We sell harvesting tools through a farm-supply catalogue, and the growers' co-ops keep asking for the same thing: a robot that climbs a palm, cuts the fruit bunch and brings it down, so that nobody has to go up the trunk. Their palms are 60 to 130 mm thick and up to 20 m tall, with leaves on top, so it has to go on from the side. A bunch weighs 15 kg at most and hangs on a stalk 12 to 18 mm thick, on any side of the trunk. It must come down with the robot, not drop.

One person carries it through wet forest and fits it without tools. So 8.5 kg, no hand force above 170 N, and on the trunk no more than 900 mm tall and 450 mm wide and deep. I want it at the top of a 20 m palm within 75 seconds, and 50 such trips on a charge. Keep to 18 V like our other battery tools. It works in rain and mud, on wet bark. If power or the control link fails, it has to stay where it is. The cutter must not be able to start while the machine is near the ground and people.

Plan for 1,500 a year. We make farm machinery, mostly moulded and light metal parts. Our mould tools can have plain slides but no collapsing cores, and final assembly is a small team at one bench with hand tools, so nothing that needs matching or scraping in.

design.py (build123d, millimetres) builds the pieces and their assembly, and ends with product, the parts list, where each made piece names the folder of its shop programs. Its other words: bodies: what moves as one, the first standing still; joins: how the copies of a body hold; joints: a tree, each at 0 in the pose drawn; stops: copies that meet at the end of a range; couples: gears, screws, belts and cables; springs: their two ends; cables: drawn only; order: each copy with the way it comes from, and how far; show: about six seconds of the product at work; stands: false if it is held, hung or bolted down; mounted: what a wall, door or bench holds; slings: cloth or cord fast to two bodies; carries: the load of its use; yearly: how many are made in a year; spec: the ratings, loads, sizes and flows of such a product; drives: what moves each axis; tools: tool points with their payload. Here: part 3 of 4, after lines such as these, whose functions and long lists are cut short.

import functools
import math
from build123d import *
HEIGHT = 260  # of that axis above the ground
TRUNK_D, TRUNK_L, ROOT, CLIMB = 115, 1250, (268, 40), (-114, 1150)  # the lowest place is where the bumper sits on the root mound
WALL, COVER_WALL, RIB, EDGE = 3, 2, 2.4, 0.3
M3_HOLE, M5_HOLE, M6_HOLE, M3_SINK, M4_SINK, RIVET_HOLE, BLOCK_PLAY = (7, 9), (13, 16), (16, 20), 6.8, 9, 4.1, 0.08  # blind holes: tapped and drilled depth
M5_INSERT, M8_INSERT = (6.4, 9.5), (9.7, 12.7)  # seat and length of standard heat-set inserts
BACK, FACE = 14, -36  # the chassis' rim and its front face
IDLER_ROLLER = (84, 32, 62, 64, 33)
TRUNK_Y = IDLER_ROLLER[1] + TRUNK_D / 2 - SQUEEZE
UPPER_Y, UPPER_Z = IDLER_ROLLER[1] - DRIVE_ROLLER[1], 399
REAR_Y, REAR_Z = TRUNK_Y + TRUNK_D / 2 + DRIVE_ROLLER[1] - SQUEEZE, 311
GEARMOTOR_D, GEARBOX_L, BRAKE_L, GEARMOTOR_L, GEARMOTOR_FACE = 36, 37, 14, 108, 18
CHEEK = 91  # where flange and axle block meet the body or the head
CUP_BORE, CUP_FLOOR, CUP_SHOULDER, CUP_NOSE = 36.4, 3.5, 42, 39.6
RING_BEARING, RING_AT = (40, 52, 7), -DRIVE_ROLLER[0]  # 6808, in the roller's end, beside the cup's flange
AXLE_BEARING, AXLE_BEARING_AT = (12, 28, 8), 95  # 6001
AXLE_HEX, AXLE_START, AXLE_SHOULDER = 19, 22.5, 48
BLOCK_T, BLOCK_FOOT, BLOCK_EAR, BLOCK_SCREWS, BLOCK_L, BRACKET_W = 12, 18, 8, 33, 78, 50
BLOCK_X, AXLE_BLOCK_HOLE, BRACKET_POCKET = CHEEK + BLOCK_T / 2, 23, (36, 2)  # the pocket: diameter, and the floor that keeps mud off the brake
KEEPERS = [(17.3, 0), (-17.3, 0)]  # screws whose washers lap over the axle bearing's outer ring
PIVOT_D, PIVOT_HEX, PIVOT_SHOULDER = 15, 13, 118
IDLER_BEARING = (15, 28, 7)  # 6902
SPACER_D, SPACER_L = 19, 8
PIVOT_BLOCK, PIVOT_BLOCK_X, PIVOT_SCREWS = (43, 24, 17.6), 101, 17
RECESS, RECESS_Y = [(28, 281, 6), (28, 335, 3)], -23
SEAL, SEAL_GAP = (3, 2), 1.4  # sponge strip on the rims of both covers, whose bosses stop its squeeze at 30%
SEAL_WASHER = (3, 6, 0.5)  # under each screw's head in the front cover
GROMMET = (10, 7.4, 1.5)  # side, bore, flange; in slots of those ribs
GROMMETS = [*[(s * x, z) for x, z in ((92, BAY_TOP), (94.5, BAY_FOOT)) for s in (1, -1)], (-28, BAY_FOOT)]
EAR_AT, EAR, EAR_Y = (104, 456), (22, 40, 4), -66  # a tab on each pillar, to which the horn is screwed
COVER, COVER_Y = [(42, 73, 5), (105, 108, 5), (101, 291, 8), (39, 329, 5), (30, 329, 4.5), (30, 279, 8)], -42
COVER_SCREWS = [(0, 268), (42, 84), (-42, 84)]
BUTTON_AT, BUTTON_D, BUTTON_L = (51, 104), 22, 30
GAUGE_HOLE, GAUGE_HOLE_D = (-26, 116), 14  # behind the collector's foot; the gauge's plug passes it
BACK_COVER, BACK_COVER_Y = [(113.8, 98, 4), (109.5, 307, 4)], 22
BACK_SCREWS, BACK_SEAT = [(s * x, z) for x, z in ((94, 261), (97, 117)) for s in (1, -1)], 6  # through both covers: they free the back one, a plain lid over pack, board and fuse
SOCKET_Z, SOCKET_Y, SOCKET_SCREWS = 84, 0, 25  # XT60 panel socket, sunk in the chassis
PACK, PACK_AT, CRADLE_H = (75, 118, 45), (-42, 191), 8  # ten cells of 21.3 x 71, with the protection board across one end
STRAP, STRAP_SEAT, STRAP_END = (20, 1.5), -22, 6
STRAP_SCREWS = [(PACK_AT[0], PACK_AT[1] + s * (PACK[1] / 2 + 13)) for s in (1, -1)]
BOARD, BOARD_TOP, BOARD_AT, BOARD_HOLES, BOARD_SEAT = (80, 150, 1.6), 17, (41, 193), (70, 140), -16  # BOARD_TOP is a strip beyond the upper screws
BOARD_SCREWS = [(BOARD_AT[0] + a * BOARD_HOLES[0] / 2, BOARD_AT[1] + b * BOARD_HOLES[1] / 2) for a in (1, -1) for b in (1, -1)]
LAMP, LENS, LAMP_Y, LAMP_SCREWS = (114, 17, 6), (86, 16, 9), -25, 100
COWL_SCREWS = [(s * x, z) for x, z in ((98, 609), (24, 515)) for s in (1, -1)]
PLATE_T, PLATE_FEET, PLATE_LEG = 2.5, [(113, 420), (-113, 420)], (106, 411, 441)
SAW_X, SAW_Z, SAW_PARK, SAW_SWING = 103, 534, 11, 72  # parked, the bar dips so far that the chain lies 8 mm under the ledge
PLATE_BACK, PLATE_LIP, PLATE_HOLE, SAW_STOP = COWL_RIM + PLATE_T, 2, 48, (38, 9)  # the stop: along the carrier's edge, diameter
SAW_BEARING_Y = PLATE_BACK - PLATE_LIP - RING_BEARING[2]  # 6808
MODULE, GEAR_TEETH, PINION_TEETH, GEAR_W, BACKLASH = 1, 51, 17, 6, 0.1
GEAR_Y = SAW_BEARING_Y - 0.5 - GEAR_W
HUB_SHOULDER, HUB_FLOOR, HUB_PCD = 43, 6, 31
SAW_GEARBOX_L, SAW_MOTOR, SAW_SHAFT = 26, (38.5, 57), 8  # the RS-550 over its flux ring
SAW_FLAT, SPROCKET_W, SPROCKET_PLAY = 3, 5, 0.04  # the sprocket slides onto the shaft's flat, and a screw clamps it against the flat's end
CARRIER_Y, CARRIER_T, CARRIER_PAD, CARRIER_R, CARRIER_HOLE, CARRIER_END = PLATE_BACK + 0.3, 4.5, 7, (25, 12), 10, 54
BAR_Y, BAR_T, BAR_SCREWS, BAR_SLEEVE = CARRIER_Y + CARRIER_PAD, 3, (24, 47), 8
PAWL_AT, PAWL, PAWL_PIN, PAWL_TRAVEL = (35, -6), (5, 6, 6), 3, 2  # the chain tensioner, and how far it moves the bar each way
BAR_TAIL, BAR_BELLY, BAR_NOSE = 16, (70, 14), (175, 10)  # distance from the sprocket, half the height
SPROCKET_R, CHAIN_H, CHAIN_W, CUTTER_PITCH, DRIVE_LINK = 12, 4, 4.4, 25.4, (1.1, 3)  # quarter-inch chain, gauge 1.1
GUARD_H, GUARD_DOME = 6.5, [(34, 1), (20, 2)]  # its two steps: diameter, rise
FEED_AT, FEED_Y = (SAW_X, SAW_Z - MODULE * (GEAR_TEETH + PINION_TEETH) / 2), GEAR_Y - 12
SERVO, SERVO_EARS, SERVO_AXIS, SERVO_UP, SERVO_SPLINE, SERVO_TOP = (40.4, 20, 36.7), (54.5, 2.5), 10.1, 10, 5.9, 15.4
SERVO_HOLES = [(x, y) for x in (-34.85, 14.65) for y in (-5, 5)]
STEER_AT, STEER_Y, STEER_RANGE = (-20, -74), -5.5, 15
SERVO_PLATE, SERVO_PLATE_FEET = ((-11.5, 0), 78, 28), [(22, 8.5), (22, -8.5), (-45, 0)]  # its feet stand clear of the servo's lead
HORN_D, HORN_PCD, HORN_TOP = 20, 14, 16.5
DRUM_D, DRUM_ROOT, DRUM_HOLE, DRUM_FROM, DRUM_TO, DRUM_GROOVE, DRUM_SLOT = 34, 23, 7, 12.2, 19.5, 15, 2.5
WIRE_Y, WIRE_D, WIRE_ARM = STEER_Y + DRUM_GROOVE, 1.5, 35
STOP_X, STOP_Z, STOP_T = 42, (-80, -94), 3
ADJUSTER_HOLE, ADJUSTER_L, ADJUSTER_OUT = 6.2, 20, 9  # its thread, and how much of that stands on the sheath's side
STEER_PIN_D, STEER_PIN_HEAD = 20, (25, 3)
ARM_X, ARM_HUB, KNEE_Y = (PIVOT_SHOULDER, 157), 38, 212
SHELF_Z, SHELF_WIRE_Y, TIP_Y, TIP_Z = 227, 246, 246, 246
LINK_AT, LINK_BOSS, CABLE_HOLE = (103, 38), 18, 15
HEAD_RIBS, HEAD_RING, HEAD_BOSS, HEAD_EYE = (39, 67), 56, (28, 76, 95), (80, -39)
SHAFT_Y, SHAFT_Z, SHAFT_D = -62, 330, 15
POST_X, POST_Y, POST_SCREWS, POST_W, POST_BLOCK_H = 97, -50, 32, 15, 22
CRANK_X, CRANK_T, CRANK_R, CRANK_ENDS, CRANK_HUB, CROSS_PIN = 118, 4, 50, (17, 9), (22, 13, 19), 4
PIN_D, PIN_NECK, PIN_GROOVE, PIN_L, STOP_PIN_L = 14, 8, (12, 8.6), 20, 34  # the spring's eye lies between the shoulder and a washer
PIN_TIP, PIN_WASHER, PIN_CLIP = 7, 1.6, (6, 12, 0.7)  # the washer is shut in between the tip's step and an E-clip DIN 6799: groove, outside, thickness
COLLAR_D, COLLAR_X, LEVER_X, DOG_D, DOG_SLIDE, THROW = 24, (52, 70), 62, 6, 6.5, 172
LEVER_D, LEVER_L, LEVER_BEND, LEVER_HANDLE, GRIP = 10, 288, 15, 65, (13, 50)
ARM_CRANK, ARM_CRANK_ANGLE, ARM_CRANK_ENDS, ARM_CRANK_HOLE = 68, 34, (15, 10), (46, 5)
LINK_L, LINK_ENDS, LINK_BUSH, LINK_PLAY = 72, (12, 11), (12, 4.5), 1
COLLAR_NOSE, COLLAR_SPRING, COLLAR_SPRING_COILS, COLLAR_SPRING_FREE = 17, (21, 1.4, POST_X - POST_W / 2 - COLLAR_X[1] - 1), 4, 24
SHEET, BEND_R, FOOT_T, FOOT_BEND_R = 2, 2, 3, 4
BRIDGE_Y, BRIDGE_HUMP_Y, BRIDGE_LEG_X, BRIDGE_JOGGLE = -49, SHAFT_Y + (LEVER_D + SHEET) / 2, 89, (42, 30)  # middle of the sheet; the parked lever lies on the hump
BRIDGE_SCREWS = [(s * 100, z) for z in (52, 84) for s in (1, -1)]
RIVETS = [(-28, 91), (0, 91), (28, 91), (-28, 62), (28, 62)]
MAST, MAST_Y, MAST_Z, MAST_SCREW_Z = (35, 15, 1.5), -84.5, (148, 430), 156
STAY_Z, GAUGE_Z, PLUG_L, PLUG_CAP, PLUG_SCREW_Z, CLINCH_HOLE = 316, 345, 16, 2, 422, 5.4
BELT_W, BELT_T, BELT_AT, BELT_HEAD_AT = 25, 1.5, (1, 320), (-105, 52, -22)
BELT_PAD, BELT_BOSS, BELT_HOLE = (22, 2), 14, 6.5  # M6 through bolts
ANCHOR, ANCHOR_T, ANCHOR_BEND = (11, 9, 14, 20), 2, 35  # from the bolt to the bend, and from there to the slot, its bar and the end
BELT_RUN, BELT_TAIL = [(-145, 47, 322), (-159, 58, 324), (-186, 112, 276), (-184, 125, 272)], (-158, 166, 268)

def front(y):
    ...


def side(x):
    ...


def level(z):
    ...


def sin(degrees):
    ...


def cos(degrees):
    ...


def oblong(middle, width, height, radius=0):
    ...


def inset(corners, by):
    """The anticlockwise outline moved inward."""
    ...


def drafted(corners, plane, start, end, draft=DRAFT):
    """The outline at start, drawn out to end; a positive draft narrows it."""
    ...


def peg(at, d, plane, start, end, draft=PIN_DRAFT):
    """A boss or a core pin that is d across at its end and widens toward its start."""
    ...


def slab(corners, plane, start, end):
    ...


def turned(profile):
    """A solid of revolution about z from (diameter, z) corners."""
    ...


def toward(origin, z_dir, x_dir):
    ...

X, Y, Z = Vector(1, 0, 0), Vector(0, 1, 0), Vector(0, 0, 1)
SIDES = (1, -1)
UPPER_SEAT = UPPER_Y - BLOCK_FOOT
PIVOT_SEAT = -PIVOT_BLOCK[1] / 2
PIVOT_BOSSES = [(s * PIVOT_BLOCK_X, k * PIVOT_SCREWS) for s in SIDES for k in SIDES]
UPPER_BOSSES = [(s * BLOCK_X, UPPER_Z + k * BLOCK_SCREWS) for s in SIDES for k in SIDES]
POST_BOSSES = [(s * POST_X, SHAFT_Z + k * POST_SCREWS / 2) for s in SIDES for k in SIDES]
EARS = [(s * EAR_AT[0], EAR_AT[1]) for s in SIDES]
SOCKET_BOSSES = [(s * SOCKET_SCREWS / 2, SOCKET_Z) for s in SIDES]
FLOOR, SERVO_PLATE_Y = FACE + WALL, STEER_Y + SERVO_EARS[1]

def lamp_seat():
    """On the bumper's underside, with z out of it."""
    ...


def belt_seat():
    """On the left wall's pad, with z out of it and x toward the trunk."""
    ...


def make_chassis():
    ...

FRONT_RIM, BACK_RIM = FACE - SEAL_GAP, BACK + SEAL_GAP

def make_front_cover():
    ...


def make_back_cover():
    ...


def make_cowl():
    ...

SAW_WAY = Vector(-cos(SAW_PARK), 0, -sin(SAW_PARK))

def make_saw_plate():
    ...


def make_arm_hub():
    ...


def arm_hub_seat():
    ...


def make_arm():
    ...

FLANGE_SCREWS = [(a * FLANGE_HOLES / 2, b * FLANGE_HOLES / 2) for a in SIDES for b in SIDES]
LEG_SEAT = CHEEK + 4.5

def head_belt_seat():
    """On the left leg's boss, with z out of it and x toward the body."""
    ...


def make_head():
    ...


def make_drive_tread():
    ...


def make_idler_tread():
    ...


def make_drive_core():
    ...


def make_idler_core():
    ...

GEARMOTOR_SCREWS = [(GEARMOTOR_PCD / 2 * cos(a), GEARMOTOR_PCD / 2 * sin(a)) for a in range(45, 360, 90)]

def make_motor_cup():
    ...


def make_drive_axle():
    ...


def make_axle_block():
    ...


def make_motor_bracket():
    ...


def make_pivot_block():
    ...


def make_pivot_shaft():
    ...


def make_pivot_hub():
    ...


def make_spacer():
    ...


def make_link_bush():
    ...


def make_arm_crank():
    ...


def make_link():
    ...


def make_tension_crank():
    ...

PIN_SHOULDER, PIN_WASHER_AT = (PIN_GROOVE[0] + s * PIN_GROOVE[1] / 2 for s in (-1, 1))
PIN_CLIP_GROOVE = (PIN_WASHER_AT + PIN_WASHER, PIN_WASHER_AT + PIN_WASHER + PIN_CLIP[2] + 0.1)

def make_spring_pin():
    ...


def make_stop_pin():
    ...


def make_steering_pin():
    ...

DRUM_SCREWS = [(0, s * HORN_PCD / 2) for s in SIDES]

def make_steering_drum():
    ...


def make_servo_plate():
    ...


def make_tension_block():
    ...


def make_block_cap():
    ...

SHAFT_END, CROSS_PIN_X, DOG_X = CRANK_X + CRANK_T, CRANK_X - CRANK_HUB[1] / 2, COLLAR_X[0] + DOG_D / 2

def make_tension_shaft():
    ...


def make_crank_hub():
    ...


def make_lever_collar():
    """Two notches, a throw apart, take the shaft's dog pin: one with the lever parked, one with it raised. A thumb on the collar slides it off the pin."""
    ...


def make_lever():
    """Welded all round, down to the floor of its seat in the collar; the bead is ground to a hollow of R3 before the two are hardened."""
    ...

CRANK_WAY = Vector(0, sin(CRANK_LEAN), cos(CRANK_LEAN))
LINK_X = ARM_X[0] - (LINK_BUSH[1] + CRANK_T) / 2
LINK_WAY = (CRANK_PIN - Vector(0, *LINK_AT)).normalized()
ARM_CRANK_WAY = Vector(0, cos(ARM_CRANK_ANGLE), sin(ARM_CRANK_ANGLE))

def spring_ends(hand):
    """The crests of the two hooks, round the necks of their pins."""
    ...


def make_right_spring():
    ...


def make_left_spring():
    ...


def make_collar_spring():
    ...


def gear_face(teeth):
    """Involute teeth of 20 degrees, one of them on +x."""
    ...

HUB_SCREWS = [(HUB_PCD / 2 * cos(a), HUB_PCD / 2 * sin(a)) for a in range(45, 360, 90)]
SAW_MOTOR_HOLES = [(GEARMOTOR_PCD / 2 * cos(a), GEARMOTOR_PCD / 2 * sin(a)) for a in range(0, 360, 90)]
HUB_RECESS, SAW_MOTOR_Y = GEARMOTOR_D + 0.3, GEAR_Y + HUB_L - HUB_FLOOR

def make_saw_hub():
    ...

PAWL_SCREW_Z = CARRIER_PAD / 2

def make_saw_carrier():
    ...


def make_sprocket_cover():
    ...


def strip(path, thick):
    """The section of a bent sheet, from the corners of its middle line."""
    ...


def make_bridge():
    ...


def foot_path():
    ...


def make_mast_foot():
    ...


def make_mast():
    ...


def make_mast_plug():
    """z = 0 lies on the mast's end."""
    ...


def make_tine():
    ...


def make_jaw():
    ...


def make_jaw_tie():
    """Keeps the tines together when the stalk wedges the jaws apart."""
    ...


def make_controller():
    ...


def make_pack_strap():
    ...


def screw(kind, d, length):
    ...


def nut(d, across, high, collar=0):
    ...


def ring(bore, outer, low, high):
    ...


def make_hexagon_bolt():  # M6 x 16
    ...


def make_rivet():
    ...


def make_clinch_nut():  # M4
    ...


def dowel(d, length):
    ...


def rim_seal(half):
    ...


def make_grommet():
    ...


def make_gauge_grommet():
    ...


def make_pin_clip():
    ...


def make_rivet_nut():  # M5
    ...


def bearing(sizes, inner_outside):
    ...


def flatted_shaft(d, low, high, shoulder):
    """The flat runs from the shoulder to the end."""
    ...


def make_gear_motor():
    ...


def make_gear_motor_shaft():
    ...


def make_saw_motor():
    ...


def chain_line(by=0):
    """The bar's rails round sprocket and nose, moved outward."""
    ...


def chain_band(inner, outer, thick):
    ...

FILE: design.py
def make_saw_bar():
    """z = 0 lies in the middle of its groove."""
    gauge, deep = DRIVE_LINK
    with BuildPart() as bar:
        with BuildSketch():
            add(Face(chain_line(-0.03)))
            Rectangle(2 * BAR_TAIL, 40, mode=Mode.SUBTRACT)
            with Locations((sum(BAR_SCREWS) / 2, 0)):
                SlotCenterToCenter(BAR_SCREWS[1] - BAR_SCREWS[0] + 4, 5.2, mode=Mode.SUBTRACT)  # for setting the chain's tension
            with Locations(PAWL_AT):
                Circle(PAWL_PIN / 2 + 0.05, mode=Mode.SUBTRACT)
            with Locations((BAR_NOSE[0] - 38, 0)):
                Circle(2, mode=Mode.SUBTRACT)
        extrude(amount=BAR_T / 2, both=True)
        add([chain_band(-deep - 0.4, 1, gauge + 0.1), Pos(BAR_NOSE[0], 0) * ring(5, 2 * BAR_NOSE[1], -gauge / 2 - 0.05, gauge / 2 + 0.05)], mode=Mode.SUBTRACT)
    return bar.part


def make_tension_pawl():
    """z = 0 lies on its screw's axis."""
    with BuildPart() as pawl:
        Box(*PAWL)
        add(peg((0, 0), PAWL_PIN, level, 0, CARRIER_PAD + BAR_T - 0.3 - PAWL_SCREW_Z, 0))
        add(peg((0, 0), 3, side, -PAWL[0], PAWL[0], 0), mode=Mode.SUBTRACT)
    return pawl.part


def make_nose_wheel():
    return ring(5.06, 2 * (BAR_NOSE[1] - DRIVE_LINK[1]) - 0.04, -DRIVE_LINK[0] / 2, DRIVE_LINK[0] / 2)


def make_saw_chain():
    path = chain_line(CHAIN_H)
    count = round(path.length / CUTTER_PITCH)
    with BuildPart() as chain:
        with BuildSketch():
            add(Face(path, [chain_line()]))
            for k in range(count):
                way = path % ((k + 0.3) / count)
                with Locations(Location(path @ ((k + 0.3) / count), (0, 0, math.degrees(math.atan2(way.Y, way.X))))):
                    Polygon((-4, 1.5), (-3, -1), (3, -2), (3, 1.5), align=None)
        extrude(amount=CHAIN_W / 2, both=True)
        add(chain_band(-DRIVE_LINK[1], 1, DRIVE_LINK[0]))
    return chain.part


SPROCKET_FACE = BAR_Y + (BAR_T + SPROCKET_W) / 2
SAW_SHAFT_L = SPROCKET_FACE - 0.3 - SAW_MOTOR_Y


def make_saw_motor_shaft():
    with BuildPart() as shaft:
        add(flatted_shaft(SAW_SHAFT, -11.9, SAW_SHAFT_L, SPROCKET_FACE - SPROCKET_W - SAW_MOTOR_Y))
        add(peg((0, 0), 3, level, SAW_SHAFT_L, SAW_SHAFT_L - M3_HOLE[1], 0), mode=Mode.SUBTRACT)
    return shaft.part


def make_saw_sprocket():
    """A rim sprocket: the drive links run in its groove."""
    gauge, deep = DRIVE_LINK
    with BuildPart() as sprocket:
        Cylinder(SPROCKET_R - 0.05, SPROCKET_W)
        add([ring(2 * (SPROCKET_R - deep) - 0.06, 2 * SPROCKET_R, -gauge / 2 - 0.1, gauge / 2 + 0.1), flatted_shaft(SAW_SHAFT + SPROCKET_PLAY, -SPROCKET_W, SPROCKET_W, -SPROCKET_W)], mode=Mode.SUBTRACT)
    return sprocket.part


def make_servo():
    middle = SERVO_AXIS - SERVO[0] / 2
    with BuildPart() as case:
        add(slab(oblong((middle, 0), *SERVO[:2], 1), level, SERVO_UP - SERVO[2], SERVO_UP))
        with BuildSketch():
            with Locations((middle, 0)):
                RectangleRounded(SERVO_EARS[0], SERVO[1], 1.6)
            with Locations(*SERVO_HOLES):
                Circle(2.2, mode=Mode.SUBTRACT)
        extrude(amount=SERVO_EARS[1])
        add(peg((0, 0), 13, level, SERVO_UP, SERVO_UP + 1.6, 0))
        add(peg((0, 0), SERVO_SPLINE + 0.06, level, SERVO_UP - 6, SERVO_UP + 2, 0), mode=Mode.SUBTRACT)
    return case.part


def make_servo_output():
    return turned([(0, SERVO_UP - 5.9), (SERVO_SPLINE, SERVO_UP - 5.9), (SERVO_SPLINE, SERVO_TOP), (3, SERVO_TOP), (3, SERVO_TOP - 6), (0, SERVO_TOP - 6)])


def spline_socket():
    return turned([(0, 0), (SERVO_SPLINE, 0), (SERVO_SPLINE, SERVO_TOP), (3.2, SERVO_TOP), (3.2, 30), (0, 30)])


def make_servo_horn():
    with BuildPart() as disc_horn:
        add(peg((0, 0), HORN_D, level, DRUM_FROM, HORN_TOP, 0))
        add(spline_socket(), mode=Mode.SUBTRACT)
        with Locations(*DRUM_SCREWS):
            Hole(1.5)
    return disc_horn.part


def make_feed_pinion():
    with BuildPart() as pinion:
        extrude(level(GEAR_Y - FEED_Y) * gear_face(PINION_TEETH), GEAR_W, dir=Z)
        add(spline_socket(), mode=Mode.SUBTRACT)
    return pinion.part


def make_cable_adjuster():
    with BuildPart() as adjuster:
        add([nut(2, 10, 7), ring(2, 6, -ADJUSTER_L, 0)])
        add(peg((0, 0), 4.8, level, 2, 7, 0), mode=Mode.SUBTRACT)
    return adjuster.part


def make_battery_pack():
    with BuildPart() as pack:
        Box(*PACK, align=(Align.CENTER, Align.CENTER, Align.MIN))
        fillet(pack.edges(), 5)
    return pack.part


def make_charge_socket():
    with BuildPart() as socket:
        add([slab(oblong((0, 0), 34, 16, 3), level, 0, 2), slab(oblong((0, 0), 16, 8.6, 1.5), level, -14, 3.5)])
        with GridLocations(SOCKET_SCREWS, 0, 2, 1):
            Hole(1.6)
        with Locations(level(3.5)), GridLocations(7.2, 0, 2, 1):
            Hole(2, 9)
    return socket.part


def make_socket_cap():
    with BuildPart() as cap:
        add(slab(oblong((0, 0), 18.4, 11, 2.7), level, 2, 4.7))
        add(slab(oblong((0, 0), 15.7, 8.3, 1.35), level, 1, 3.5), mode=Mode.SUBTRACT)
    return cap.part

def make_power_button():
    return turned([(0, -BUTTON_L), (18, -BUTTON_L), (18, -16), (BUTTON_D, -16), (BUTTON_D, 0.8), (24.6, 0.8), (24.6, 0), (25, 0), (25, 1.1), (22.6, 2.2), (18, 2.2), (18, 1.4), (15, 1.4), (15, 2.2), (0, 2.2)])


def make_button_seal():  # O-ring 22 x 1
    with BuildPart() as seal:
        with Locations((0, 0, 0.4)):
            Torus(BUTTON_D / 2 + 0.5, 0.5)
    return seal.part


def make_lamp_base():
    with BuildPart() as base:
        add(slab(oblong((0, 0), *LAMP[:2], 2), level, 0, LAMP[2]))
        with Locations(level(LAMP[2])), GridLocations(LAMP_SCREWS, 0, 2, 1):
            CounterBoreHole(1.7, 3.1, 3)
    return base.part


def make_lamp_lens():
    with BuildPart() as lens:
        add(drafted(oblong((0, 0), *LENS[:2], 2.5), level, LAMP[2], LAMP[2] + LENS[2], 5))
        fillet(lens.faces().sort_by(Axis.Z)[-1].edges(), 1.2)
        add([peg((12 * (k - 2.5), 0), 2, level, LAMP[2] + LENS[2], LAMP[2] + LENS[2] + 0.8, 55) for k in range(6)])
    return lens.part


def make_lever_grip():
    outer, long = GRIP
    return turned([(LEVER_D - 0.3, 0), (outer - 1, 0), (outer, 1), (outer, long - 1), (outer - 2, long), (0, long), (0, long - 1.5), (LEVER_D - 0.3, long - 1.5)])


HEAD_AT = Pos(0, REAR_Y, REAR_Z)


def buckle_seat():
    """On the belt, with x along it and z toward the outside."""
    a, b = map(Vector, BELT_RUN[1:3])
    return toward((a + b) / 2, Z.cross(b - a), b - a)


ANCHOR_LEG = Pos(ANCHOR[0], 0, ANCHOR_T / 2) * Rot(0, -ANCHOR_BEND, 0)


def make_belt_anchor():
    """A bent steel lug with a slot for the strap's sewn loop."""
    bend, slot, bar, end = ANCHOR
    middle, wide = ANCHOR_T / 2, BELT_W / 2 + 5
    with BuildPart() as anchor:
        add(slab(strip([(-12, middle), (bend, middle, 3), (bend + end * cos(ANCHOR_BEND), middle + end * sin(ANCHOR_BEND))], ANCHOR_T), front, -wide, wide))
        add(slab([(-10, -9, 7), (bend + 4, -wide), (40, -wide), (40, wide), (bend + 4, wide), (-10, 9, 7)], level, -1, 30), mode=Mode.INTERSECT)
        add([ANCHOR_LEG * slab(oblong(((slot + bar) / 2, 0), bar - slot, BELT_W + 1), level, -2, 2), peg((0, 0), BELT_HOLE, level, -1, 3, 0)], mode=Mode.SUBTRACT)
    return anchor.part


def webbing(place, along, layers):
    """A section of the strap, so far along the x of a place."""
    plane = Plane(place * Pos(along, 0))
    across, out = plane.y_dir * math.copysign(BELT_W / 2, plane.y_dir.Z), plane.z_dir * (layers * BELT_T / 2)
    return Wire.make_polygon([plane.origin + across * a + out * b for a, b in ((-1, -1), (1, -1), (1, 1), (-1, 1))])


def hanging(at, way):
    return toward(at, Z.cross(way), way)


def sewn_loop(leg):
    bar = oblong(((ANCHOR[2] + ANCHOR[3]) / 2, 0), ANCHOR[3] - ANCHOR[2], ANCHOR_T)
    return leg * slab(inset(bar, -BELT_T), front, -BELT_W / 2, BELT_W / 2).cut(slab(bar, front, -BELT_W, BELT_W))


def make_buckle_strap():
    """The short strap, sewn double, from the chassis to the buckle."""
    leg, (knee, start, *_) = belt_seat() * ANCHOR_LEG, map(Vector, BELT_RUN)
    sections = [*[webbing(leg, ANCHOR[3] + x, 2) for x in (1, 8)], webbing(hanging(knee, start - knee), 0, 2), *[webbing(buckle_seat(), x, 2) for x in (-37, -22)]]
    with BuildPart() as strap:
        add([Solid.make_loft(sections, ruled=True), sewn_loop(leg)])
    return strap.part


def make_belt():
    """The long strap: from the head through the tongue's slide, with a free tail by which its length is set."""
    leg, knee, tail = HEAD_AT * head_belt_seat() * ANCHOR_LEG, Vector(BELT_RUN[-1]), Vector(BELT_TAIL)
    turn = hanging(knee, Y + X * 0.4)
    sections = [*[webbing(buckle_seat(), x, 2) for x in (24, 40)], webbing(turn, 0, 2), webbing(leg, ANCHOR[3] + 30, 1), *[webbing(leg, ANCHOR[3] + x, 2) for x in (26, 1)]]
    with BuildPart() as belt:
        add([Solid.make_loft(sections, ruled=True), sewn_loop(leg)])
        add(Solid.make_loft([webbing(turn * Pos(0, 0, 0.5), -0.5, 1), webbing(hanging(tail, tail - knee), 0, 1)], ruled=True))
    return belt.part


def make_buckle():
    with BuildPart() as buckle:
        add(slab(oblong((-10, 0), 40, 19, 4), front, -BELT_W / 2 - 3, BELT_W / 2 + 3))
        fillet(buckle.edges().filter_by(Axis.Y, reverse=True), 2)
        add(slab(oblong((-3, 0), 16, 20, 3), level, 9, 10.5))
        with Locations((-30, 0)):
            Box(16, BELT_W + 0.4, 2 * BELT_T, mode=Mode.SUBTRACT)
        with Locations((10, 0)):
            Box(40, 18, 3, mode=Mode.SUBTRACT)
    return buckle.part


def make_buckle_tongue():
    with BuildPart() as tongue:
        add([slab(oblong((1, 0), 20, 18, 3), level, -1.5, 1.5), slab(oblong((24, 0), 28, 11, 3.5), front, -BELT_W / 2 - 2, BELT_W / 2 + 2)])
        with Locations((38, 0)):
            Box(28, BELT_W + 0.4, 2 * BELT_T, mode=Mode.SUBTRACT)
    return tongue.part


def gauge_seat():
    """On the mast's back above the stay, where the bunch's whole load passes."""
    return toward((0, MAST_Y + MAST[1] / 2, GAUGE_Z), Y, X)


# ---------------------------------------------------------------- places

ROBOT = Pos(0, 0, HEIGHT)
HEAD = ROBOT * HEAD_AT
UPPER, REAR, LOWER = (ROBOT * toward((0, y, z), way, Z) for y, z, way in ((UPPER_Y, UPPER_Z, X), (REAR_Y, REAR_Z, -X), (0, 0, X)))
DRIVEN = (UPPER, REAR)
CUPS = (UPPER * Rot(0, 0, 90), REAR)  # the lead's slot points down, or away from the trunk
SAW = ROBOT * toward((SAW_X, 0, SAW_Z), Y, SAW_WAY)
FEED = ROBOT * toward((FEED_AT[0], FEED_Y, FEED_AT[1]), Y, X)
STEER = ROBOT * toward((STEER_AT[0], STEER_Y, STEER_AT[1]), Y, -X)
CRANKS = [ROBOT * toward((s * CRANK_X, SHAFT_Y, SHAFT_Z), X * s, CRANK_WAY) for s in SIDES]
ARM_CRANK_AT = ROBOT * toward(X * -PIVOT_SHOULDER, -X, ARM_CRANK_WAY)
LINK = ROBOT * toward((LINK_X, *LINK_AT), X, LINK_WAY)
BELT_SEATS = (ROBOT * belt_seat(), HEAD * head_belt_seat())
BOARD_PLACE = ROBOT * toward((BOARD_AT[0], BOARD_SEAT, BOARD_AT[1]), Y, -X)
ADJUSTERS = [*[ROBOT * toward((STOP_X + STOP_T / 2, WIRE_Y, z), X, Y) for z in STOP_Z], *[ROBOT * toward((s * WIRE_ARM, SHELF_WIRE_Y, SHELF_Z - STOP_T / 2), -Z, Y) for s in SIDES]]
PINION_TURN = 270 + (0.5 + (-GEAR_TEETH * (90 - SAW_PARK) / 360) % 1) * 360 / PINION_TEETH
PINS = [place * Pos(x, 0, CRANK_T) for place, x in ((CRANKS[0], CRANK_R), (LINK, LINK_L), (ARM_CRANK_AT, ARM_CRANK), (CRANKS[1], CRANK_R))]
GROMMET_Y = BACK - GROMMET[0] / 2
OVER = Rot(180, 0, 0)


def up(z, at=(0, 0)):
    return Pos(at[0], at[1], z)


def ahead(at, y):
    """At (x, z), facing the operator."""
    return ROBOT * toward((at[0], y, at[1]), -Y, X)


def behind(at, y):
    """At (x, z), facing the trunk."""
    return ROBOT * toward((at[0], y, at[1]), Y, X)


def outward(x, at=(0, 0), way=1):
    """At (y, z), facing along x."""
    return ROBOT * toward((x, *at), X * way, -Y)


def spring_place(hand):
    low, top = spring_ends(hand)
    return ROBOT * toward(low, top - low, X.cross(top - low))


if __name__ == "__main__":
    insert, washer, wide_washer = ring(5, M5_INSERT[0], -M5_INSERT[1], 0), ring(5.3, 10, 0, 1), ring(5.3, 15, 0, 1.2)
    ring_inner, ring_outer = bearing(RING_BEARING, 45)
    axle_inner, axle_outer = bearing(AXLE_BEARING, 17.1)
    idler_inner, idler_outer = bearing(IDLER_BEARING, 19.2)
    drive_core, drive_tread, motor_cup, drive_axle, axle_block = make_drive_core(), make_drive_tread(), make_motor_cup(), make_drive_axle(), make_axle_block()
    gear_motor, gear_motor_shaft, anchor, pin_washer, pin_clip = make_gear_motor(), make_gear_motor_shaft(), make_belt_anchor(), ring(PIN_TIP + 0.4, PIN_D, 0, PIN_WASHER), make_pin_clip()
    pivot_block, spacer, tension_block, tension_crank, crank_hub, pin = make_pivot_block(), make_spacer(), make_tension_block(), make_tension_crank(), make_crank_hub(), make_spring_pin()
    servo, servo_output, adjuster, tine, jaw, rivet = make_servo(), make_servo_output(), make_cable_adjuster(), make_tine(), make_jaw(), make_rivet()
    cross_pin, end_washer, keeper, small_insert = dowel(CROSS_PIN, CRANK_HUB[0]), ring(6.4, 30, 0, 1.5), ring(3.2, 9, 0, 0.8), ring(3, 4, -6, 0)
    thin_nut, small_nut, belt_nut, grommet = nut(6, 10, 3.2), nut(3, 5.5, 2.4, 1.6), nut(6, 10, 5.2, 1.8), make_grommet()
    seal_washer, bar_sleeve = ring(*SEAL_WASHER[:2], 0, SEAL_WASHER[2]), ring(5.3, BAR_SLEEVE, 0, GUARD_H)
    belt_backs = [seat * up(-thick) * OVER for seat, thick in zip(BELT_SEATS, (WALL + BELT_PAD[1], 0.1 - BELT_HEAD_AT[0] - CHEEK))]
    idler_seats = [LOWER * turn * up(IDLER_ROLLER[0] - IDLER_BEARING[2]) for turn in (Rot(), OVER)]
    tines = [ROBOT * toward((0, MAST_Y, 0), -Y * s, X * s) for s in SIDES]
    post_tops = [POST_Y - POST_BLOCK_H - (SHEET if x < 0 else 0) for x, _ in POST_BOSSES]
    ear, axle_end, pin_end = BLOCK_FOOT - BLOCK_EAR, AXLE_BEARING_AT + AXLE_BEARING[2], KNEE_Y - 1.1
    head_bosses = [(-BLOCK_X, REAR_Z + s * BLOCK_SCREWS) for s in SIDES]

    assembly = Compound(children=[
        Pos(0, TRUNK_Y, 0) * turned([(0, 0), (ROOT[0], 0), (TRUNK_D, ROOT[1]), (TRUNK_D, TRUNK_L), (0, TRUNK_L)]),  # Palm trunk-1
        ROBOT * make_chassis(),  # Chassis-1
        *[behind(at, y) * insert for places, y in ((PIVOT_BOSSES, PIVOT_SEAT), (UPPER_BOSSES + PLATE_FEET, UPPER_SEAT)) for at in places],  # Insert
        *[ahead(at, y) * insert for places, y in ((POST_BOSSES, POST_Y), (head_bosses, REAR_Y + BLOCK_FOOT)) for at in places],  # Insert
        ROBOT * make_front_cover(),  # Front cover-1
        *[ahead(at, FACE - COVER_WALL) * seal_washer for at in COVER_SCREWS + BACK_SCREWS],  # Seal washer
        *[ahead(at, FACE - COVER_WALL - SEAL_WASHER[2]) * screw("TAPPING", 2.9, 13) for at in COVER_SCREWS],  # Cover screw
        ahead(BUTTON_AT, COVER_Y) * make_power_button(),  # Power button-1
        ahead(BUTTON_AT, COVER_Y) * make_button_seal(),  # Button seal-1
        behind(BUTTON_AT, COVER_Y + COVER_WALL) * nut(BUTTON_D, 25, 3),  # Power button nut-1
        ahead(GAUGE_HOLE, COVER_Y) * make_gauge_grommet(),  # Gauge grommet-1
        ROBOT * make_back_cover(),  # Back cover-1
        *[ahead(at, BACK_SEAT) * small_insert for at in BACK_SCREWS],  # Cover insert
        *[ahead(at, FACE - COVER_WALL - SEAL_WASHER[2]) * screw("ISO4762", 3, 50) for at in BACK_SCREWS],  # Back cover screw
        ahead((0, 0), FRONT_RIM + SEAL[1]) * rim_seal(COVER),  # Hatch seal-1
        ahead((0, 0), BACK_RIM) * rim_seal(BACK_COVER),  # Bay seal-1
        *[ROBOT * Pos(x, GROMMET_Y, z) * grommet for x, z in GROMMETS],  # Cable grommet
        behind(PACK_AT, FLOOR) * make_battery_pack(),  # Battery pack-1
        behind(PACK_AT, STRAP_SEAT) * Rot(0, 0, 90) * make_pack_strap(),  # Pack strap-1
        *[behind(at, STRAP_SEAT + STRAP[1]) * screw("TAPPING", 3.5, 9.5) for at in STRAP_SCREWS],  # Strap screw
        BOARD_PLACE * make_controller(),  # Controller-1
        *[behind(at, BOARD_SEAT + BOARD[2]) * screw("TAPPING", 2.9, 9.5) for at in BOARD_SCREWS],  # Board screw
        behind((0, SOCKET_Z), SOCKET_Y) * make_charge_socket(),  # Charge socket-1
        behind((0, SOCKET_Z), SOCKET_Y) * make_socket_cap(),  # Socket cap-1
        *[behind(at, SOCKET_Y + 2) * screw("TAPPING", 2.9, 9.5) for at in SOCKET_BOSSES],  # Socket screw
        ROBOT * lamp_seat() * make_lamp_base(),  # Lamp base-1
        ROBOT * lamp_seat() * make_lamp_lens(),  # Lamp lens-1
        *[ROBOT * lamp_seat() * Pos(s * LAMP_SCREWS / 2, 0, LAMP[2] - 3) * screw("ISO4762", 3, 12) for s in SIDES],  # Lamp screw
        *[ROBOT * lamp_seat() * Pos(s * LAMP_SCREWS / 2, 0, -WALL * lamp_seat().z_axis.direction.dot(-Z)) * OVER * small_nut for s in SIDES],  # Lamp nut

        *[roller * drive_core for roller in DRIVEN],  # Drive core
        *[roller * drive_tread for roller in DRIVEN],  # Drive tread
        *[cup * up(-CHEEK) * motor_cup for cup in CUPS],  # Motor cup
        *[roller * up(GEARMOTOR_FACE) * gear_motor for roller in DRIVEN],  # Gear motor
        *[roller * up(GEARMOTOR_FACE) * gear_motor_shaft for roller in DRIVEN],  # Gear motor shaft
        *[roller * up(GEARMOTOR_FACE + CUP_FLOOR, at) * screw("ISO10642", 3, 8) for roller in DRIVEN for at in GEARMOTOR_SCREWS],  # Gear motor screw
        *[roller * up(AXLE_START) * Rot(0, 0, -90) * drive_axle for roller in DRIVEN],  # Drive axle
        *[roller * up(RING_AT) * ring_inner for roller in DRIVEN],  # Ring bearing inner
        *[roller * up(RING_AT) * ring_outer for roller in DRIVEN],  # Ring bearing outer
        SAW * up(SAW_BEARING_Y) * ring_inner,  # Ring bearing inner-3
        SAW * up(SAW_BEARING_Y) * ring_outer,  # Ring bearing outer-3
        *[roller * up(CHEEK) * axle_block for roller in DRIVEN],  # Axle block
        *[roller * up(AXLE_BEARING_AT) * axle_inner for roller in DRIVEN],  # Axle bearing inner
        *[roller * up(AXLE_BEARING_AT) * axle_outer for roller in DRIVEN],  # Axle bearing outer
        *[roller * up(axle_end) * wide_washer for roller in DRIVEN],  # Axle washer
        *[roller * up(axle_end + 1.2) * screw("ISO7380", 5, 12) for roller in DRIVEN],  # Axle screw
        *[roller * up(axle_end, at) * keeper for roller in DRIVEN for at in KEEPERS],  # Keeper washer
        *[roller * up(axle_end + 0.8, at) * screw("ISO7380", 3, 6) for roller in DRIVEN for at in KEEPERS],  # Keeper screw
        UPPER * up(-CHEEK - BLOCK_T) * make_motor_bracket(),  # Motor bracket-1
        *[UPPER * up(-CHEEK - BLOCK_T, at) * OVER * screw("ISO7380", 5, 20) for at in FLANGE_SCREWS],  # Bracket screw
        *[behind(at, UPPER_Y - ear) * screw("ISO4762", 5, 16) for at in UPPER_BOSSES],  # Block screw
        *[ahead(at, REAR_Y + ear) * screw("ISO4762", 5, 16) for at in head_bosses],  # Block screw
        *[REAR * up(-LEG_SEAT, at) * OVER * screw("ISO7380", 5, 12) for at in FLANGE_SCREWS],  # Leg screw

        LOWER * make_idler_core(),  # Idler core-1
        LOWER * make_idler_tread(),  # Idler tread-1
        *[seat * idler_inner for seat in idler_seats],  # Idler bearing inner
        *[seat * idler_outer for seat in idler_seats],  # Idler bearing outer
        outward(0) * make_pivot_shaft(),  # Pivot shaft-1
        *[outward(s * x, way=s) * spacer for x, s in ((IDLER_ROLLER[0], 1), (IDLER_ROLLER[0], -1), (PIVOT_SHOULDER - SPACER_L, 1))],  # Spacer
        *[LOWER * up(s * PIVOT_BLOCK_X - PIVOT_BLOCK[2] / 2) * pivot_block for s in SIDES],  # Pivot block
        *[behind(at, -PIVOT_SEAT) * washer for at in PIVOT_BOSSES],  # Pivot block washer
        *[behind(at, 1 - PIVOT_SEAT) * screw("ISO4762", 5, 35) for at in PIVOT_BOSSES],  # Pivot block screw
        ROBOT * make_arm(),  # Arm-1
        ROBOT * arm_hub_seat() * make_arm_hub(),  # Arm hub-1
        *[place * end_washer for place in (outward(ARM_X[1]), ahead((0, REAR_Z), pin_end))],  # End washer
        outward(ARM_X[1] + 1.5) * make_hexagon_bolt(),  # Arm bolt-1
        ARM_CRANK_AT * make_arm_crank(),  # Arm crank-1
        ROBOT * toward(X * -PIVOT_SHOULDER, -X, Z) * make_pivot_hub(),  # Pivot hub-1
        ARM_CRANK_AT * up(CRANK_T) * ring(6.4, 17, 0, 3),  # Crank washer-1
        *[place * screw("ISO7380", 6, 16) for place in (ARM_CRANK_AT * up(CRANK_T + 3), ahead((0, REAR_Z), pin_end - 1.5))],  # End screw
        outward(ARM_X[0] - LINK_BUSH[1], LINK_AT, -1) * ring(8.4, 24, 0, 2),  # Link washer-1
        outward(ARM_X[0] - LINK_BUSH[1] - 2, LINK_AT, -1) * screw("ISO7380", 8, 45),  # Link screw-1
        outward(ARM_X[1], LINK_AT) * ring(8, M8_INSERT[0], -M8_INSERT[1], 0),  # Link insert-1
        outward(ARM_X[0], LINK_AT, -1) * make_link_bush(),  # Link bush-1
        LINK * make_link(),  # Link-1
        *[place * pin for place in PINS[:3]],  # Spring pin
        *[place * up(PIN_WASHER_AT) * pin_washer for place in PINS],  # Pin washer
        *[place * up(PIN_CLIP_GROOVE[0]) * pin_clip for place in PINS],  # Pin clip

        HEAD * make_head(),  # Head-1
        ahead((0, REAR_Z), REAR_Y + HEAD_BOSS[2]) * make_steering_pin(),  # Steering pin-1
        ahead((0, REAR_Z), KNEE_Y) * ring(STEER_PIN_D + 0.2, 30, 0, 1),  # Thrust washer-1
        *[place * servo for place in (STEER, FEED)],  # Servo
        *[place * servo_output for place in (STEER, FEED)],  # Servo output
        STEER * up(SERVO_EARS[1]) * make_servo_plate(),  # Servo plate-1
        *[STEER * up(0, at) * OVER * screw("ISO7380", 3, 10) for at in SERVO_HOLES],  # Servo plate screw
        *[STEER * up(SERVO_EARS[1] + SHEET, at) * small_nut for at in SERVO_HOLES],  # Servo plate nut
        *[STEER * up(SERVO_EARS[1] + SHEET, at) * screw("TAPPING", 3.5, 13) for at in SERVO_PLATE_FEET],  # Servo screw
        *[FEED * up(0, at) * OVER * screw("TAPPING", 3.5, 13) for at in SERVO_HOLES],  # Servo screw
        STEER * make_servo_horn(),  # Servo horn-1
        STEER * up(HORN_TOP) * screw("ISO7380", 3, 6),  # Horn screw-1
        STEER * up(DRUM_FROM) * make_steering_drum(),  # Steering drum-1
        *[STEER * up(DRUM_TO, at) * screw("ISO7380", 3, 6) for at in DRUM_SCREWS],  # Drum screw
        *[place * up(ADJUSTER_OUT) * adjuster for place in ADJUSTERS],  # Cable adjuster
        *[place * up(-STOP_T) * OVER * thin_nut for place in ADJUSTERS],  # Adjuster nut
        *[place * thin_nut for place in ADJUSTERS],  # Adjuster nut

        *[ahead((s * POST_X, SHAFT_Z), POST_Y) * Rot(0, 0, 90) * tension_block for s in SIDES],  # Tension block
        ahead((-POST_X, SHAFT_Z), POST_Y - POST_BLOCK_H) * Rot(0, 0, 90) * make_block_cap(),  # Block cap-1
        *[ahead(at, y) * washer for at, y in zip(POST_BOSSES, post_tops)],  # Tension block washer
        *[ahead(at, y - 1) * screw("ISO4762", 5, 35) for at, y in zip(POST_BOSSES, post_tops)],  # Tension block screw
        outward(0, (SHAFT_Y, SHAFT_Z)) * make_tension_shaft(),  # Tension shaft-1
        *[crank * tension_crank for crank in CRANKS],  # Tension crank
        *[outward(s * CRANK_X, (SHAFT_Y, SHAFT_Z), s) * crank_hub for s in SIDES],  # Crank hub
        PINS[3] * make_stop_pin(),  # Stop pin-1
        *[ahead((s * CROSS_PIN_X, SHAFT_Z), SHAFT_Y + CRANK_HUB[0] / 2) * cross_pin for s in SIDES],  # Cross pin
        ahead((DOG_X, SHAFT_Z), SHAFT_Y + SHAFT_D / 2 - 1) * dowel(DOG_D, 20),  # Dog pin-1
        outward(COLLAR_X[0], (SHAFT_Y, SHAFT_Z)) * make_lever_collar(),  # Lever collar-1
        outward(COLLAR_X[1], (SHAFT_Y, SHAFT_Z)) * make_collar_spring(),  # Collar spring-1
        outward(COLLAR_X[1] + COLLAR_SPRING[2], (SHAFT_Y, SHAFT_Z)) * ring(SHAFT_D + 0.1, COLLAR_SPRING[0], 0, 1),  # Collar washer-1
        ahead((LEVER_X, SHAFT_Z), SHAFT_Y) * make_lever(),  # Lever-1
        outward(LEVER_X + LEVER_HANDLE + 1.5 - GRIP[1], (SHAFT_Y, SHAFT_Z - LEVER_L)) * make_lever_grip(),  # Lever grip-1
        spring_place("right") * make_right_spring(),  # Right spring-1
        spring_place("left") * make_left_spring(),  # Left spring-1

        ROBOT * make_saw_plate(),  # Saw plate-1
        *[behind(at, UPPER_SEAT + WALL) * screw("ISO4762", 5, 12) for at in PLATE_FEET],  # Saw plate screw
        ROBOT * make_cowl(),  # Cowl-1
        *[behind(at, EAR_Y + EAR[2]) * screw("TAPPING", 3.5, 13) for at in EARS],  # Ear screw
        *[behind(at, PLATE_BACK) * screw("TAPPING", 3.5, 16) for at in COWL_SCREWS],  # Cowl screw
        SAW * up(GEAR_Y) * make_saw_hub(),  # Saw hub-1
        SAW * up(SAW_MOTOR_Y) * make_saw_motor(),  # Saw motor-1
        SAW * up(SAW_MOTOR_Y) * make_saw_motor_shaft(),  # Saw motor shaft-1
        *[SAW * up(SAW_MOTOR_Y + HUB_FLOOR, at) * screw("ISO10642", 3, 12) for at in SAW_MOTOR_HOLES],  # Saw motor screw
        SAW * up(CARRIER_Y) * make_saw_carrier(),  # Saw carrier-1
        *[SAW * up(CARRIER_Y + CARRIER_T, at) * screw("ISO10642", 4, 12) for at in HUB_SCREWS],  # Carrier screw
        SAW * up(BAR_Y + BAR_T / 2) * make_saw_sprocket(),  # Saw sprocket-1
        SAW * up(SPROCKET_FACE) * keeper,  # Sprocket washer-1
        SAW * up(SPROCKET_FACE + 0.8) * screw("ISO7380", 3, 8),  # Sprocket screw-1
        SAW * up(BAR_Y + BAR_T / 2) * make_saw_bar(),  # Saw bar-1
        SAW * up(BAR_Y + BAR_T / 2, (BAR_NOSE[0], 0)) * make_nose_wheel(),  # Nose wheel-1
        SAW * up(BAR_Y + BAR_T / 2) * make_saw_chain(),  # Saw chain-1
        SAW * up(CARRIER_Y + CARRIER_T) * make_sprocket_cover(),  # Sprocket cover-1
        *[SAW * up(BAR_Y + BAR_T, (x, 0)) * bar_sleeve for x in BAR_SCREWS],  # Bar sleeve
        SAW * up(CARRIER_Y + PAWL_SCREW_Z, PAWL_AT) * make_tension_pawl(),  # Tension pawl-1
        SAW * toward((CARRIER_END, PAWL_AT[1], CARRIER_Y + PAWL_SCREW_Z), X, Y) * screw("ISO4762", 3, 25),  # Tension screw-1
        *[SAW * up(BAR_Y + BAR_T + GUARD_H, (x, 0)) * screw("ISO7380", 5, 16) for x in BAR_SCREWS],  # Bar screw
        FEED * Rot(0, 0, PINION_TURN) * make_feed_pinion(),  # Feed pinion-1
        FEED * up(GEAR_Y + GEAR_W - FEED_Y) * screw("ISO7380", 3, 8),  # Pinion screw-1

        ROBOT * make_bridge(),  # Bridge-1
        *[ahead(at, FACE - SHEET) * screw("TAPPING", 4.8, 16) for at in BRIDGE_SCREWS],  # Bridge screw
        ROBOT * make_mast_foot(),  # Mast foot-1
        *[ahead(at, BRIDGE_Y - SHEET / 2) * rivet for at in RIVETS],  # Rivet
        ROBOT * gauge_seat() * slab(oblong((0, 0), 12, 16), level, 0, 1),  # Strain gauge-1
        ROBOT * Pos(0, MAST_Y, 0) * make_mast(),  # Mast-1
        behind((0, MAST_SCREW_Z), foot_path()[-1][0] + FOOT_T / 2) * make_clinch_nut(),  # Clinch nut-1
        *[place * screw("ISO4762", 4, 8) for place in (ahead((0, MAST_SCREW_Z), MAST_Y - MAST[1] / 2), behind((0, PLUG_SCREW_Z), MAST_Y + MAST[1] / 2))],  # Mast screw
        ROBOT * Pos(0, MAST_Y, MAST_Z[1]) * make_mast_plug(),  # Mast plug-1
        *[place * tine for place in tines],  # Tine
        *[place * up(-SHEET / 2) * jaw for place in tines],  # Jaw
        tines[0] * up(-SHEET / 2) * make_jaw_tie(),  # Jaw tie-1
        behind((0, STAY_Z), MAST_Y + MAST[1] / 2) * make_rivet_nut(),  # Rivet nut-1
        ahead((0, STAY_Z), RECESS_Y) * ring(5.3, 10, 0, RECESS_Y - MAST_Y - MAST[1] / 2 - 1),  # Stay-1
        behind((0, STAY_Z), RECESS_Y + WALL) * washer,  # Stay washer-1
        behind((0, STAY_Z), RECESS_Y + WALL + 1) * screw("ISO4762", 5, 70),  # Stay screw-1

        ROBOT * make_belt(),  # Belt-1
        ROBOT * make_buckle_strap(),  # Buckle strap-1
        ROBOT * buckle_seat() * make_buckle(),  # Buckle-1
        ROBOT * buckle_seat() * make_buckle_tongue(),  # Buckle tongue-1
        *[seat * anchor for seat in BELT_SEATS],  # Belt anchor
        BELT_SEATS[0] * up(ANCHOR_T) * screw("ISO7380", 6, 20),  # Belt screw-1
        BELT_SEATS[1] * up(ANCHOR_T) * screw("ISO7380", 6, 25),  # Long belt screw-1

        *[back * ring(6.4, 12, 0, 1.6) for back in belt_backs],  # Belt washer
        *[back * up(1.6) * belt_nut for back in belt_backs],  # Belt nut
    ])


# ---------------------------------------------------------------- product

def made(name, material, finish):
    return {"folder": name.lower().replace(" ", "_"), "material": material, "finish": finish}


def unit(name, material, finish, grams, **more):
    return {"bought": name, "material": material, "finish": finish, "grams": grams, **more}


def threads(d, pitch, places, start, end, male=False):
    return [{"male": male, "d": d, "pitch": pitch, "from": [x, y, start], "to": [x, y, end]} for x, y in places]


def each(name, *numbers):
    return [f"{name}-{k}" for k in numbers]


def run(name, first, last):
    return each(name, *range(first, last + 1))


def copies(counts):
    return [copy for name, count in counts.items() for copy in run(name, 1, count)]


def one(*names, number=1):
    return [f"{name}-{number}" for name in names]


def world(*point):
    return list(Vector(*point) + Z * HEIGHT)


FILLED = "PA6-GF30"
ALUMINIUM, SHEET_ALUMINIUM, STAINLESS, STEEL, CHROMOLY, ACETAL = "aluminium 6061-T6", "aluminium 5052-H32", "stainless steel 304", "structural steel S355", "alloy steel 42CrMo4", "acetal (POM)"
GREY, DARK, TREAD_GREY = "#62676e plastic", "#3a3c40 plastic", "#6f6c68 rubber"
MADE = {
    "Chassis": (FILLED, GREY), "Front cover": ("ASA", GREY), "Back cover": ("ASA", GREY), "Cowl": ("ASA", GREY), "Saw plate": (FILLED, GREY),
    "Arm": (FILLED, GREY), "Head": (FILLED, GREY), "Sprocket cover": (FILLED, GREY),
    "Drive core": (FILLED, "#8b8d90 plastic"), "Idler core": (FILLED, "#8b8d90 plastic"), "Drive tread": ("rubber NR", TREAD_GREY), "Idler tread": ("rubber NR", TREAD_GREY),
    "Motor cup": (ALUMINIUM, "black anodised aluminium"), "Drive axle": ("aluminium 7075-T6", "aluminium"), "Axle block": (ALUMINIUM, "aluminium"), "Motor bracket": (ALUMINIUM, "aluminium"),
    "Pivot shaft": (CHROMOLY, "zinc steel"), "Pivot block": (ACETAL, DARK), "Spacer": (ALUMINIUM, "aluminium"), "Arm hub": ("aluminium 7075-T6", "aluminium"), "Pivot hub": (STEEL, "zinc steel"),
    "Arm crank": (STEEL, "zinc steel"), "Link": (STEEL, "zinc steel"), "Link bush": ("brass C360", "brass"), "Spring pin": (STEEL, "zinc steel"),
    "Steering pin": (ALUMINIUM, "aluminium"), "Steering drum": (ALUMINIUM, "aluminium"), "Servo plate": (SHEET_ALUMINIUM, "aluminium"),
    "Tension block": (ACETAL, DARK), "Block cap": (STAINLESS, "stainless steel"), "Tension shaft": (CHROMOLY, "zinc steel"), "Tension crank": (STEEL, "zinc steel"),
    "Crank hub": (STEEL, "zinc steel"), "Stop pin": (STEEL, "zinc steel"), "Lever collar": (CHROMOLY, "grey zinc steel"), "Lever": (CHROMOLY, "zinc steel"),
    "Right spring": ("spring steel", "zinc steel"), "Left spring": ("spring steel", "zinc steel"), "Collar spring": (STAINLESS, "stainless steel"),
    "Saw hub": ("aluminium 7075-T6", "aluminium"), "Saw carrier": (ALUMINIUM, "black anodised aluminium"),
    "Bridge": (STAINLESS, "stainless steel"), "Mast foot": (SHEET_ALUMINIUM, "aluminium"), "Mast": ("aluminium 6063-T6", "aluminium"), "Mast plug": (STEEL, "zinc steel"),
    "Tine": (CHROMOLY, "zinc steel"), "Jaw": ("steel C45", "zinc steel"), "Jaw tie": ("steel C45", "zinc steel"), "Pack strap": (SHEET_ALUMINIUM, "aluminium"), "Controller": ("FR4", "green"),
}
# Screws in metal threads go in with medium thread locker
STANDARD = {
    "Cover insert": "INSERT M3x6", "Clinch nut": "CLINCH M4", "Rivet": "RIVET 4x5", "Pin clip": "DIN6799 6",
    "Ear screw": "TAPPING 3.5x13", "Strap screw": "TAPPING 3.5x9.5", "Servo screw": "TAPPING 3.5x13", "Cowl screw": "TAPPING 3.5x16", "Board screw": "TAPPING 2.9x9.5", "Socket screw": "TAPPING 2.9x9.5",
    "Lamp nut": "ISO10511 M3", "Servo plate nut": "ISO10511 M3", "Belt nut": "ISO7040 M6", "Belt washer": "ISO7089 M6", "Adjuster nut": "ISO4035 M6", "Tension block washer": "ISO7089 M5", "Pivot block washer": "ISO7089 M5", "Stay washer": "ISO7089 M5", "Arm bolt": "ISO4017 M6x16",
    "Gear motor screw": "ISO10642 M3x8", "Saw motor screw": "ISO10642 M3x12", "Carrier screw": "ISO10642 M4x12",
    "Axle screw": "ISO7380 M5x12", "Bracket screw": "ISO7380 M5x20", "Belt screw": "ISO7380 M6x20", "Long belt screw": "ISO7380 M6x25", "End screw": "ISO7380 M6x16", "Link screw": "ISO7380 M8x45",
    "Keeper screw": "ISO7380 M3x6", "Horn screw": "ISO7380 M3x6", "Drum screw": "ISO7380 M3x6", "Pinion screw": "ISO7380 M3x8", "Sprocket screw": "ISO7380 M3x8", "Servo plate screw": "ISO7380 M3x10", "Tension screw": "ISO4762 M3x25",
    "Block screw": "ISO4762 M5x16", "Pivot block screw": "ISO4762 M5x35", "Tension block screw": "ISO4762 M5x35", "Saw plate screw": "ISO4762 M5x12", "Mast screw": "ISO4762 M4x8", "Stay screw": "ISO4762 M5x70",
}
BLACK_SCREWS = {"Cover screw": "TAPPING 2.9x13", "Back cover screw": "ISO4762 M3x50", "Bridge screw": "TAPPING 4.8x16", "Lamp screw": "ISO4762 M3x12", "Leg screw": "ISO7380 M5x12", "Bar screw": "ISO7380 M5x16"}
GEAR_MOTOR = "planetary gear motor, 36 mm over all, 120:1, 18 V 6 A, 125 rpm, 4.5 N m (10 N m peak), with spring-applied brake 18 V 2 W (15 N m at the shaft) and Hall encoder"
SAW_MOTOR_NAME = "planetary gear motor 36 mm, RS-550, 3.7:1, 18 V 9.5 A, 4050 rpm, 0.27 N m, 8 mm flatted shaft, tapped M3, on two ball bearings"
SERVO_NAME = "waterproof digital servo, standard size, steel gears, 270 deg, 7.4 V 4 A, 3.2 N m"
RING_NAME, BUTTON_NAME, LAMP_NAME = "sealed ball bearing 6808-2RS, 40 x 52 x 7", "latching push button 22 mm, IP67, 24 V 5 A, with ring lamp and leads", "marker lamp, 6 green LEDs, 12 to 24 V 1 W, IP67"
BELT_NAME, BAR_NAME = "two-piece safety belt, 25 mm webbing, adjustable, with push-button buckle and sewn-on steel anchors, 2.5 kN", "chain saw guide bar 6 inch, gauge 1.1 mm, with sprocket nose"
AXLE_BEARING_NAME, IDLER_BEARING_NAME = "sealed ball bearing 6001-2RS, 12 x 28 x 8", "sealed ball bearing 6902-2RS, 15 x 28 x 7"
STRIP_NAME = "self-adhesive sponge strip 3 x 2, closed-cell EPDM"
UNITS = {
    "Palm trunk": {"bought": "palm trunk 115 mm", "material": "pine", "finish": "#a39a92 paint", "prop": True},
    "Gear motor": unit(GEAR_MOTOR, "steel", "zinc steel", 440, threads=threads(3, 0.5, GEARMOTOR_SCREWS, 0, -7)), "Gear motor shaft": unit(GEAR_MOTOR, "steel C45", "steel", 17),
    "Saw motor": unit(SAW_MOTOR_NAME, "steel", "zinc steel", 310, threads=threads(3, 0.5, SAW_MOTOR_HOLES, 0, -7)), "Saw motor shaft": unit(SAW_MOTOR_NAME, "steel C45", "steel", 12, threads=threads(3, 0.5, [(0, 0)], SAW_SHAFT_L, SAW_SHAFT_L - M3_HOLE[1])),
    "Servo": unit(SERVO_NAME, "aluminium and PA6", "red plastic", 63), "Servo output": unit(SERVO_NAME, "steel", "steel", 2, threads=threads(3, 0.5, [(0, 0)], SERVO_TOP, SERVO_TOP - 6)),
    "Servo horn": unit("servo disc horn 20 mm, 25-tooth spline", "aluminium", "aluminium", 3, threads=threads(3, 0.5, DRUM_SCREWS, HORN_TOP, DRUM_FROM)),
    "Feed pinion": unit("servo pinion, module 1, 17 teeth, 25-tooth spline", "hardened steel", "steel", 9),
    "Ring bearing inner": unit(RING_NAME, "bearing steel", "steel", 14), "Ring bearing outer": unit(RING_NAME, "bearing steel", "steel", 18),
    "Axle bearing inner": unit(AXLE_BEARING_NAME, "bearing steel", "steel", 7), "Axle bearing outer": unit(AXLE_BEARING_NAME, "bearing steel", "steel", 15),
    "Idler bearing inner": unit(IDLER_BEARING_NAME, "bearing steel", "steel", 5), "Idler bearing outer": unit(IDLER_BEARING_NAME, "bearing steel", "steel", 11),
    "Saw bar": unit(BAR_NAME, "hardened steel", "grey paint", 78), "Nose wheel": unit(BAR_NAME, "hardened steel", "steel", 1.2),
    "Saw chain": unit("saw chain, 1/4 inch pitch, gauge 1.1 mm", "hardened steel", "blackened steel", 55),
    "Saw sprocket": unit("chain saw rim sprocket, 1/4 inch pitch, 6 pockets, 8 mm flatted bore", "hardened steel", "steel", 14), "Sprocket washer": unit("large washer ISO 7093 M3", "stainless steel", "stainless steel", 0.4),
    "Tension pawl": unit("chain tensioner pawl M3, pin 3 mm", "steel", "zinc steel", 1.3, threads=[{"male": False, "d": 3, "pitch": 0.5, "from": [-PAWL[0] / 2, 0, 0], "to": [PAWL[0] / 2, 0, 0]}]),
    "Bar sleeve": unit("steel compression limiter 5.3 x 8 x 6.5", "steel", "zinc steel", 1.4),
    "Insert": unit("knurled brass heat-set insert M5 x 9.5, for a 6.4 hole", "brass", "brass", 1.2, threads=threads(5, 0.8, [(0, 0)], 0, -M5_INSERT[1])),
    "Link insert": unit("knurled brass heat-set insert M8 x 12.7, for a 9.7 hole", "brass", "brass", 2.5, threads=threads(8, 1.25, [(0, 0)], 0, -M8_INSERT[1])),
    "Battery pack": unit("lithium-ion battery pack 5S2P 21700, 18 V 10 Ah, with protection board and thermistor", "cells in PVC sleeve", "blue plastic", 740),
    "Charge socket": unit("XT60E-F panel socket, 30 A", "PA6", "orange plastic", 7),
    "Power button": unit(BUTTON_NAME, "stainless steel", "stainless steel", 22, threads=threads(BUTTON_D, 1, [(0, 0)], 0, -16, True)),
    "Power button nut": unit(BUTTON_NAME, "brass", "nickel", 4, threads=threads(BUTTON_D, 1, [(0, 0)], 0, 3)),
    "Button seal": unit("O-ring 22 x 1, NBR", "rubber", "black rubber", 0.1),
    "Lamp base": unit(LAMP_NAME, "ABS", "black plastic", 14), "Lamp lens": unit(LAMP_NAME, "PC", "#0f7a3a plastic", 10),
    "Strain gauge": unit("foil strain gauge, full bridge 350 ohm, potted", "polyimide", "black plastic", 1),
    "Cable adjuster": unit("Bowden cable adjuster M6 x 20", "brass", "nickel", 7, threads=threads(6, 1, [(0, 0)], 0, -ADJUSTER_L, True)),
    "Lever grip": unit("vinyl grip cap 10 x 50", "soft PVC rubber", "#c0281e plastic", 3.5),
    "Belt": unit(BELT_NAME, "woven fabric", "black fabric", 8), "Buckle strap": unit(BELT_NAME, "woven fabric", "black fabric", 5),
    "Buckle": unit(BELT_NAME, "acetal and steel", "#c8202a plastic", 25), "Buckle tongue": unit(BELT_NAME, "acetal and steel", "#c8202a plastic", 14), "Belt anchor": unit(BELT_NAME, "steel", "blackened steel", 15),
    "Rivet nut": unit("rivet nut M5 x 13, plain body, flat head", "steel", "zinc steel", 2, threads=threads(5, 0.8, [(0, 0)], -6.5, -12)),
    "Stay": unit("aluminium spacer 10 x 5.3 x 53", "aluminium", "black anodised aluminium", 9),
    "Cross pin": unit("hardened dowel pin 4 m6 x 22, steel, ISO 8734", "hardened steel", "steel", 2.2), "Dog pin": unit("hardened dowel pin 6 m6 x 20, steel, ISO 8734", "hardened steel", "steel", 4.4),
    "Hatch seal": unit(STRIP_NAME, "foam", "black rubber", 1), "Bay seal": unit(STRIP_NAME, "foam", "black rubber", 1),
    "Cable grommet": unit("slit slot grommet 10 x 10 for a 2 mm wall, with membrane for cables to 7 mm", "rubber", "black rubber", 0.5),
    "Gauge grommet": unit("slit grommet for a 14 mm hole and a 3 mm lead", "rubber", "black rubber", 1), "Socket cap": unit("dust cap for XT60E-F", "silicone", "black rubber", 0.4),
    "Seal washer": unit("nylon sealing washer 3 x 6 x 0.5", "PA6", "black plastic", 0.02),
    "Link washer": unit("large washer ISO 7093 M8", "stainless steel", "stainless steel", 6), "Keeper washer": unit("large washer ISO 7093 M3", "stainless steel", "stainless steel", 0.4),
    "Thrust washer": unit("PTFE thrust washer 20 x 30 x 1", "PTFE", "white plastic", 1), "Collar washer": unit("shim ring DIN 988 15 x 21 x 1", "stainless steel", "stainless steel", 1.3),
    "End washer": unit("large washer 6.4 x 30 x 1.5", "stainless steel", "stainless steel", 8), "Crank washer": unit("thick washer DIN 7349 M6", "stainless steel", "stainless steel", 4.5),
    "Axle washer": unit("large washer ISO 7093 M5", "stainless steel", "stainless steel", 1.5), "Pin washer": unit("washer DIN 125 M7, 7.4 x 14 x 1.6", "stainless steel", "stainless steel", 1.4),
}

ROLLER_PARTS = ("Drive core", "Drive tread", "Gear motor shaft", "Drive axle", "Ring bearing outer", "Axle bearing inner", "Axle washer", "Axle screw")
MOUNT_PARTS = ("Motor cup", "Gear motor", "Ring bearing inner", "Axle block", "Axle bearing outer", "Belt anchor", "Belt washer", "Belt nut")
PIN_PARTS = ("Pin washer", "Pin clip")
BODIES = {
    "trunk": one("Palm trunk"),
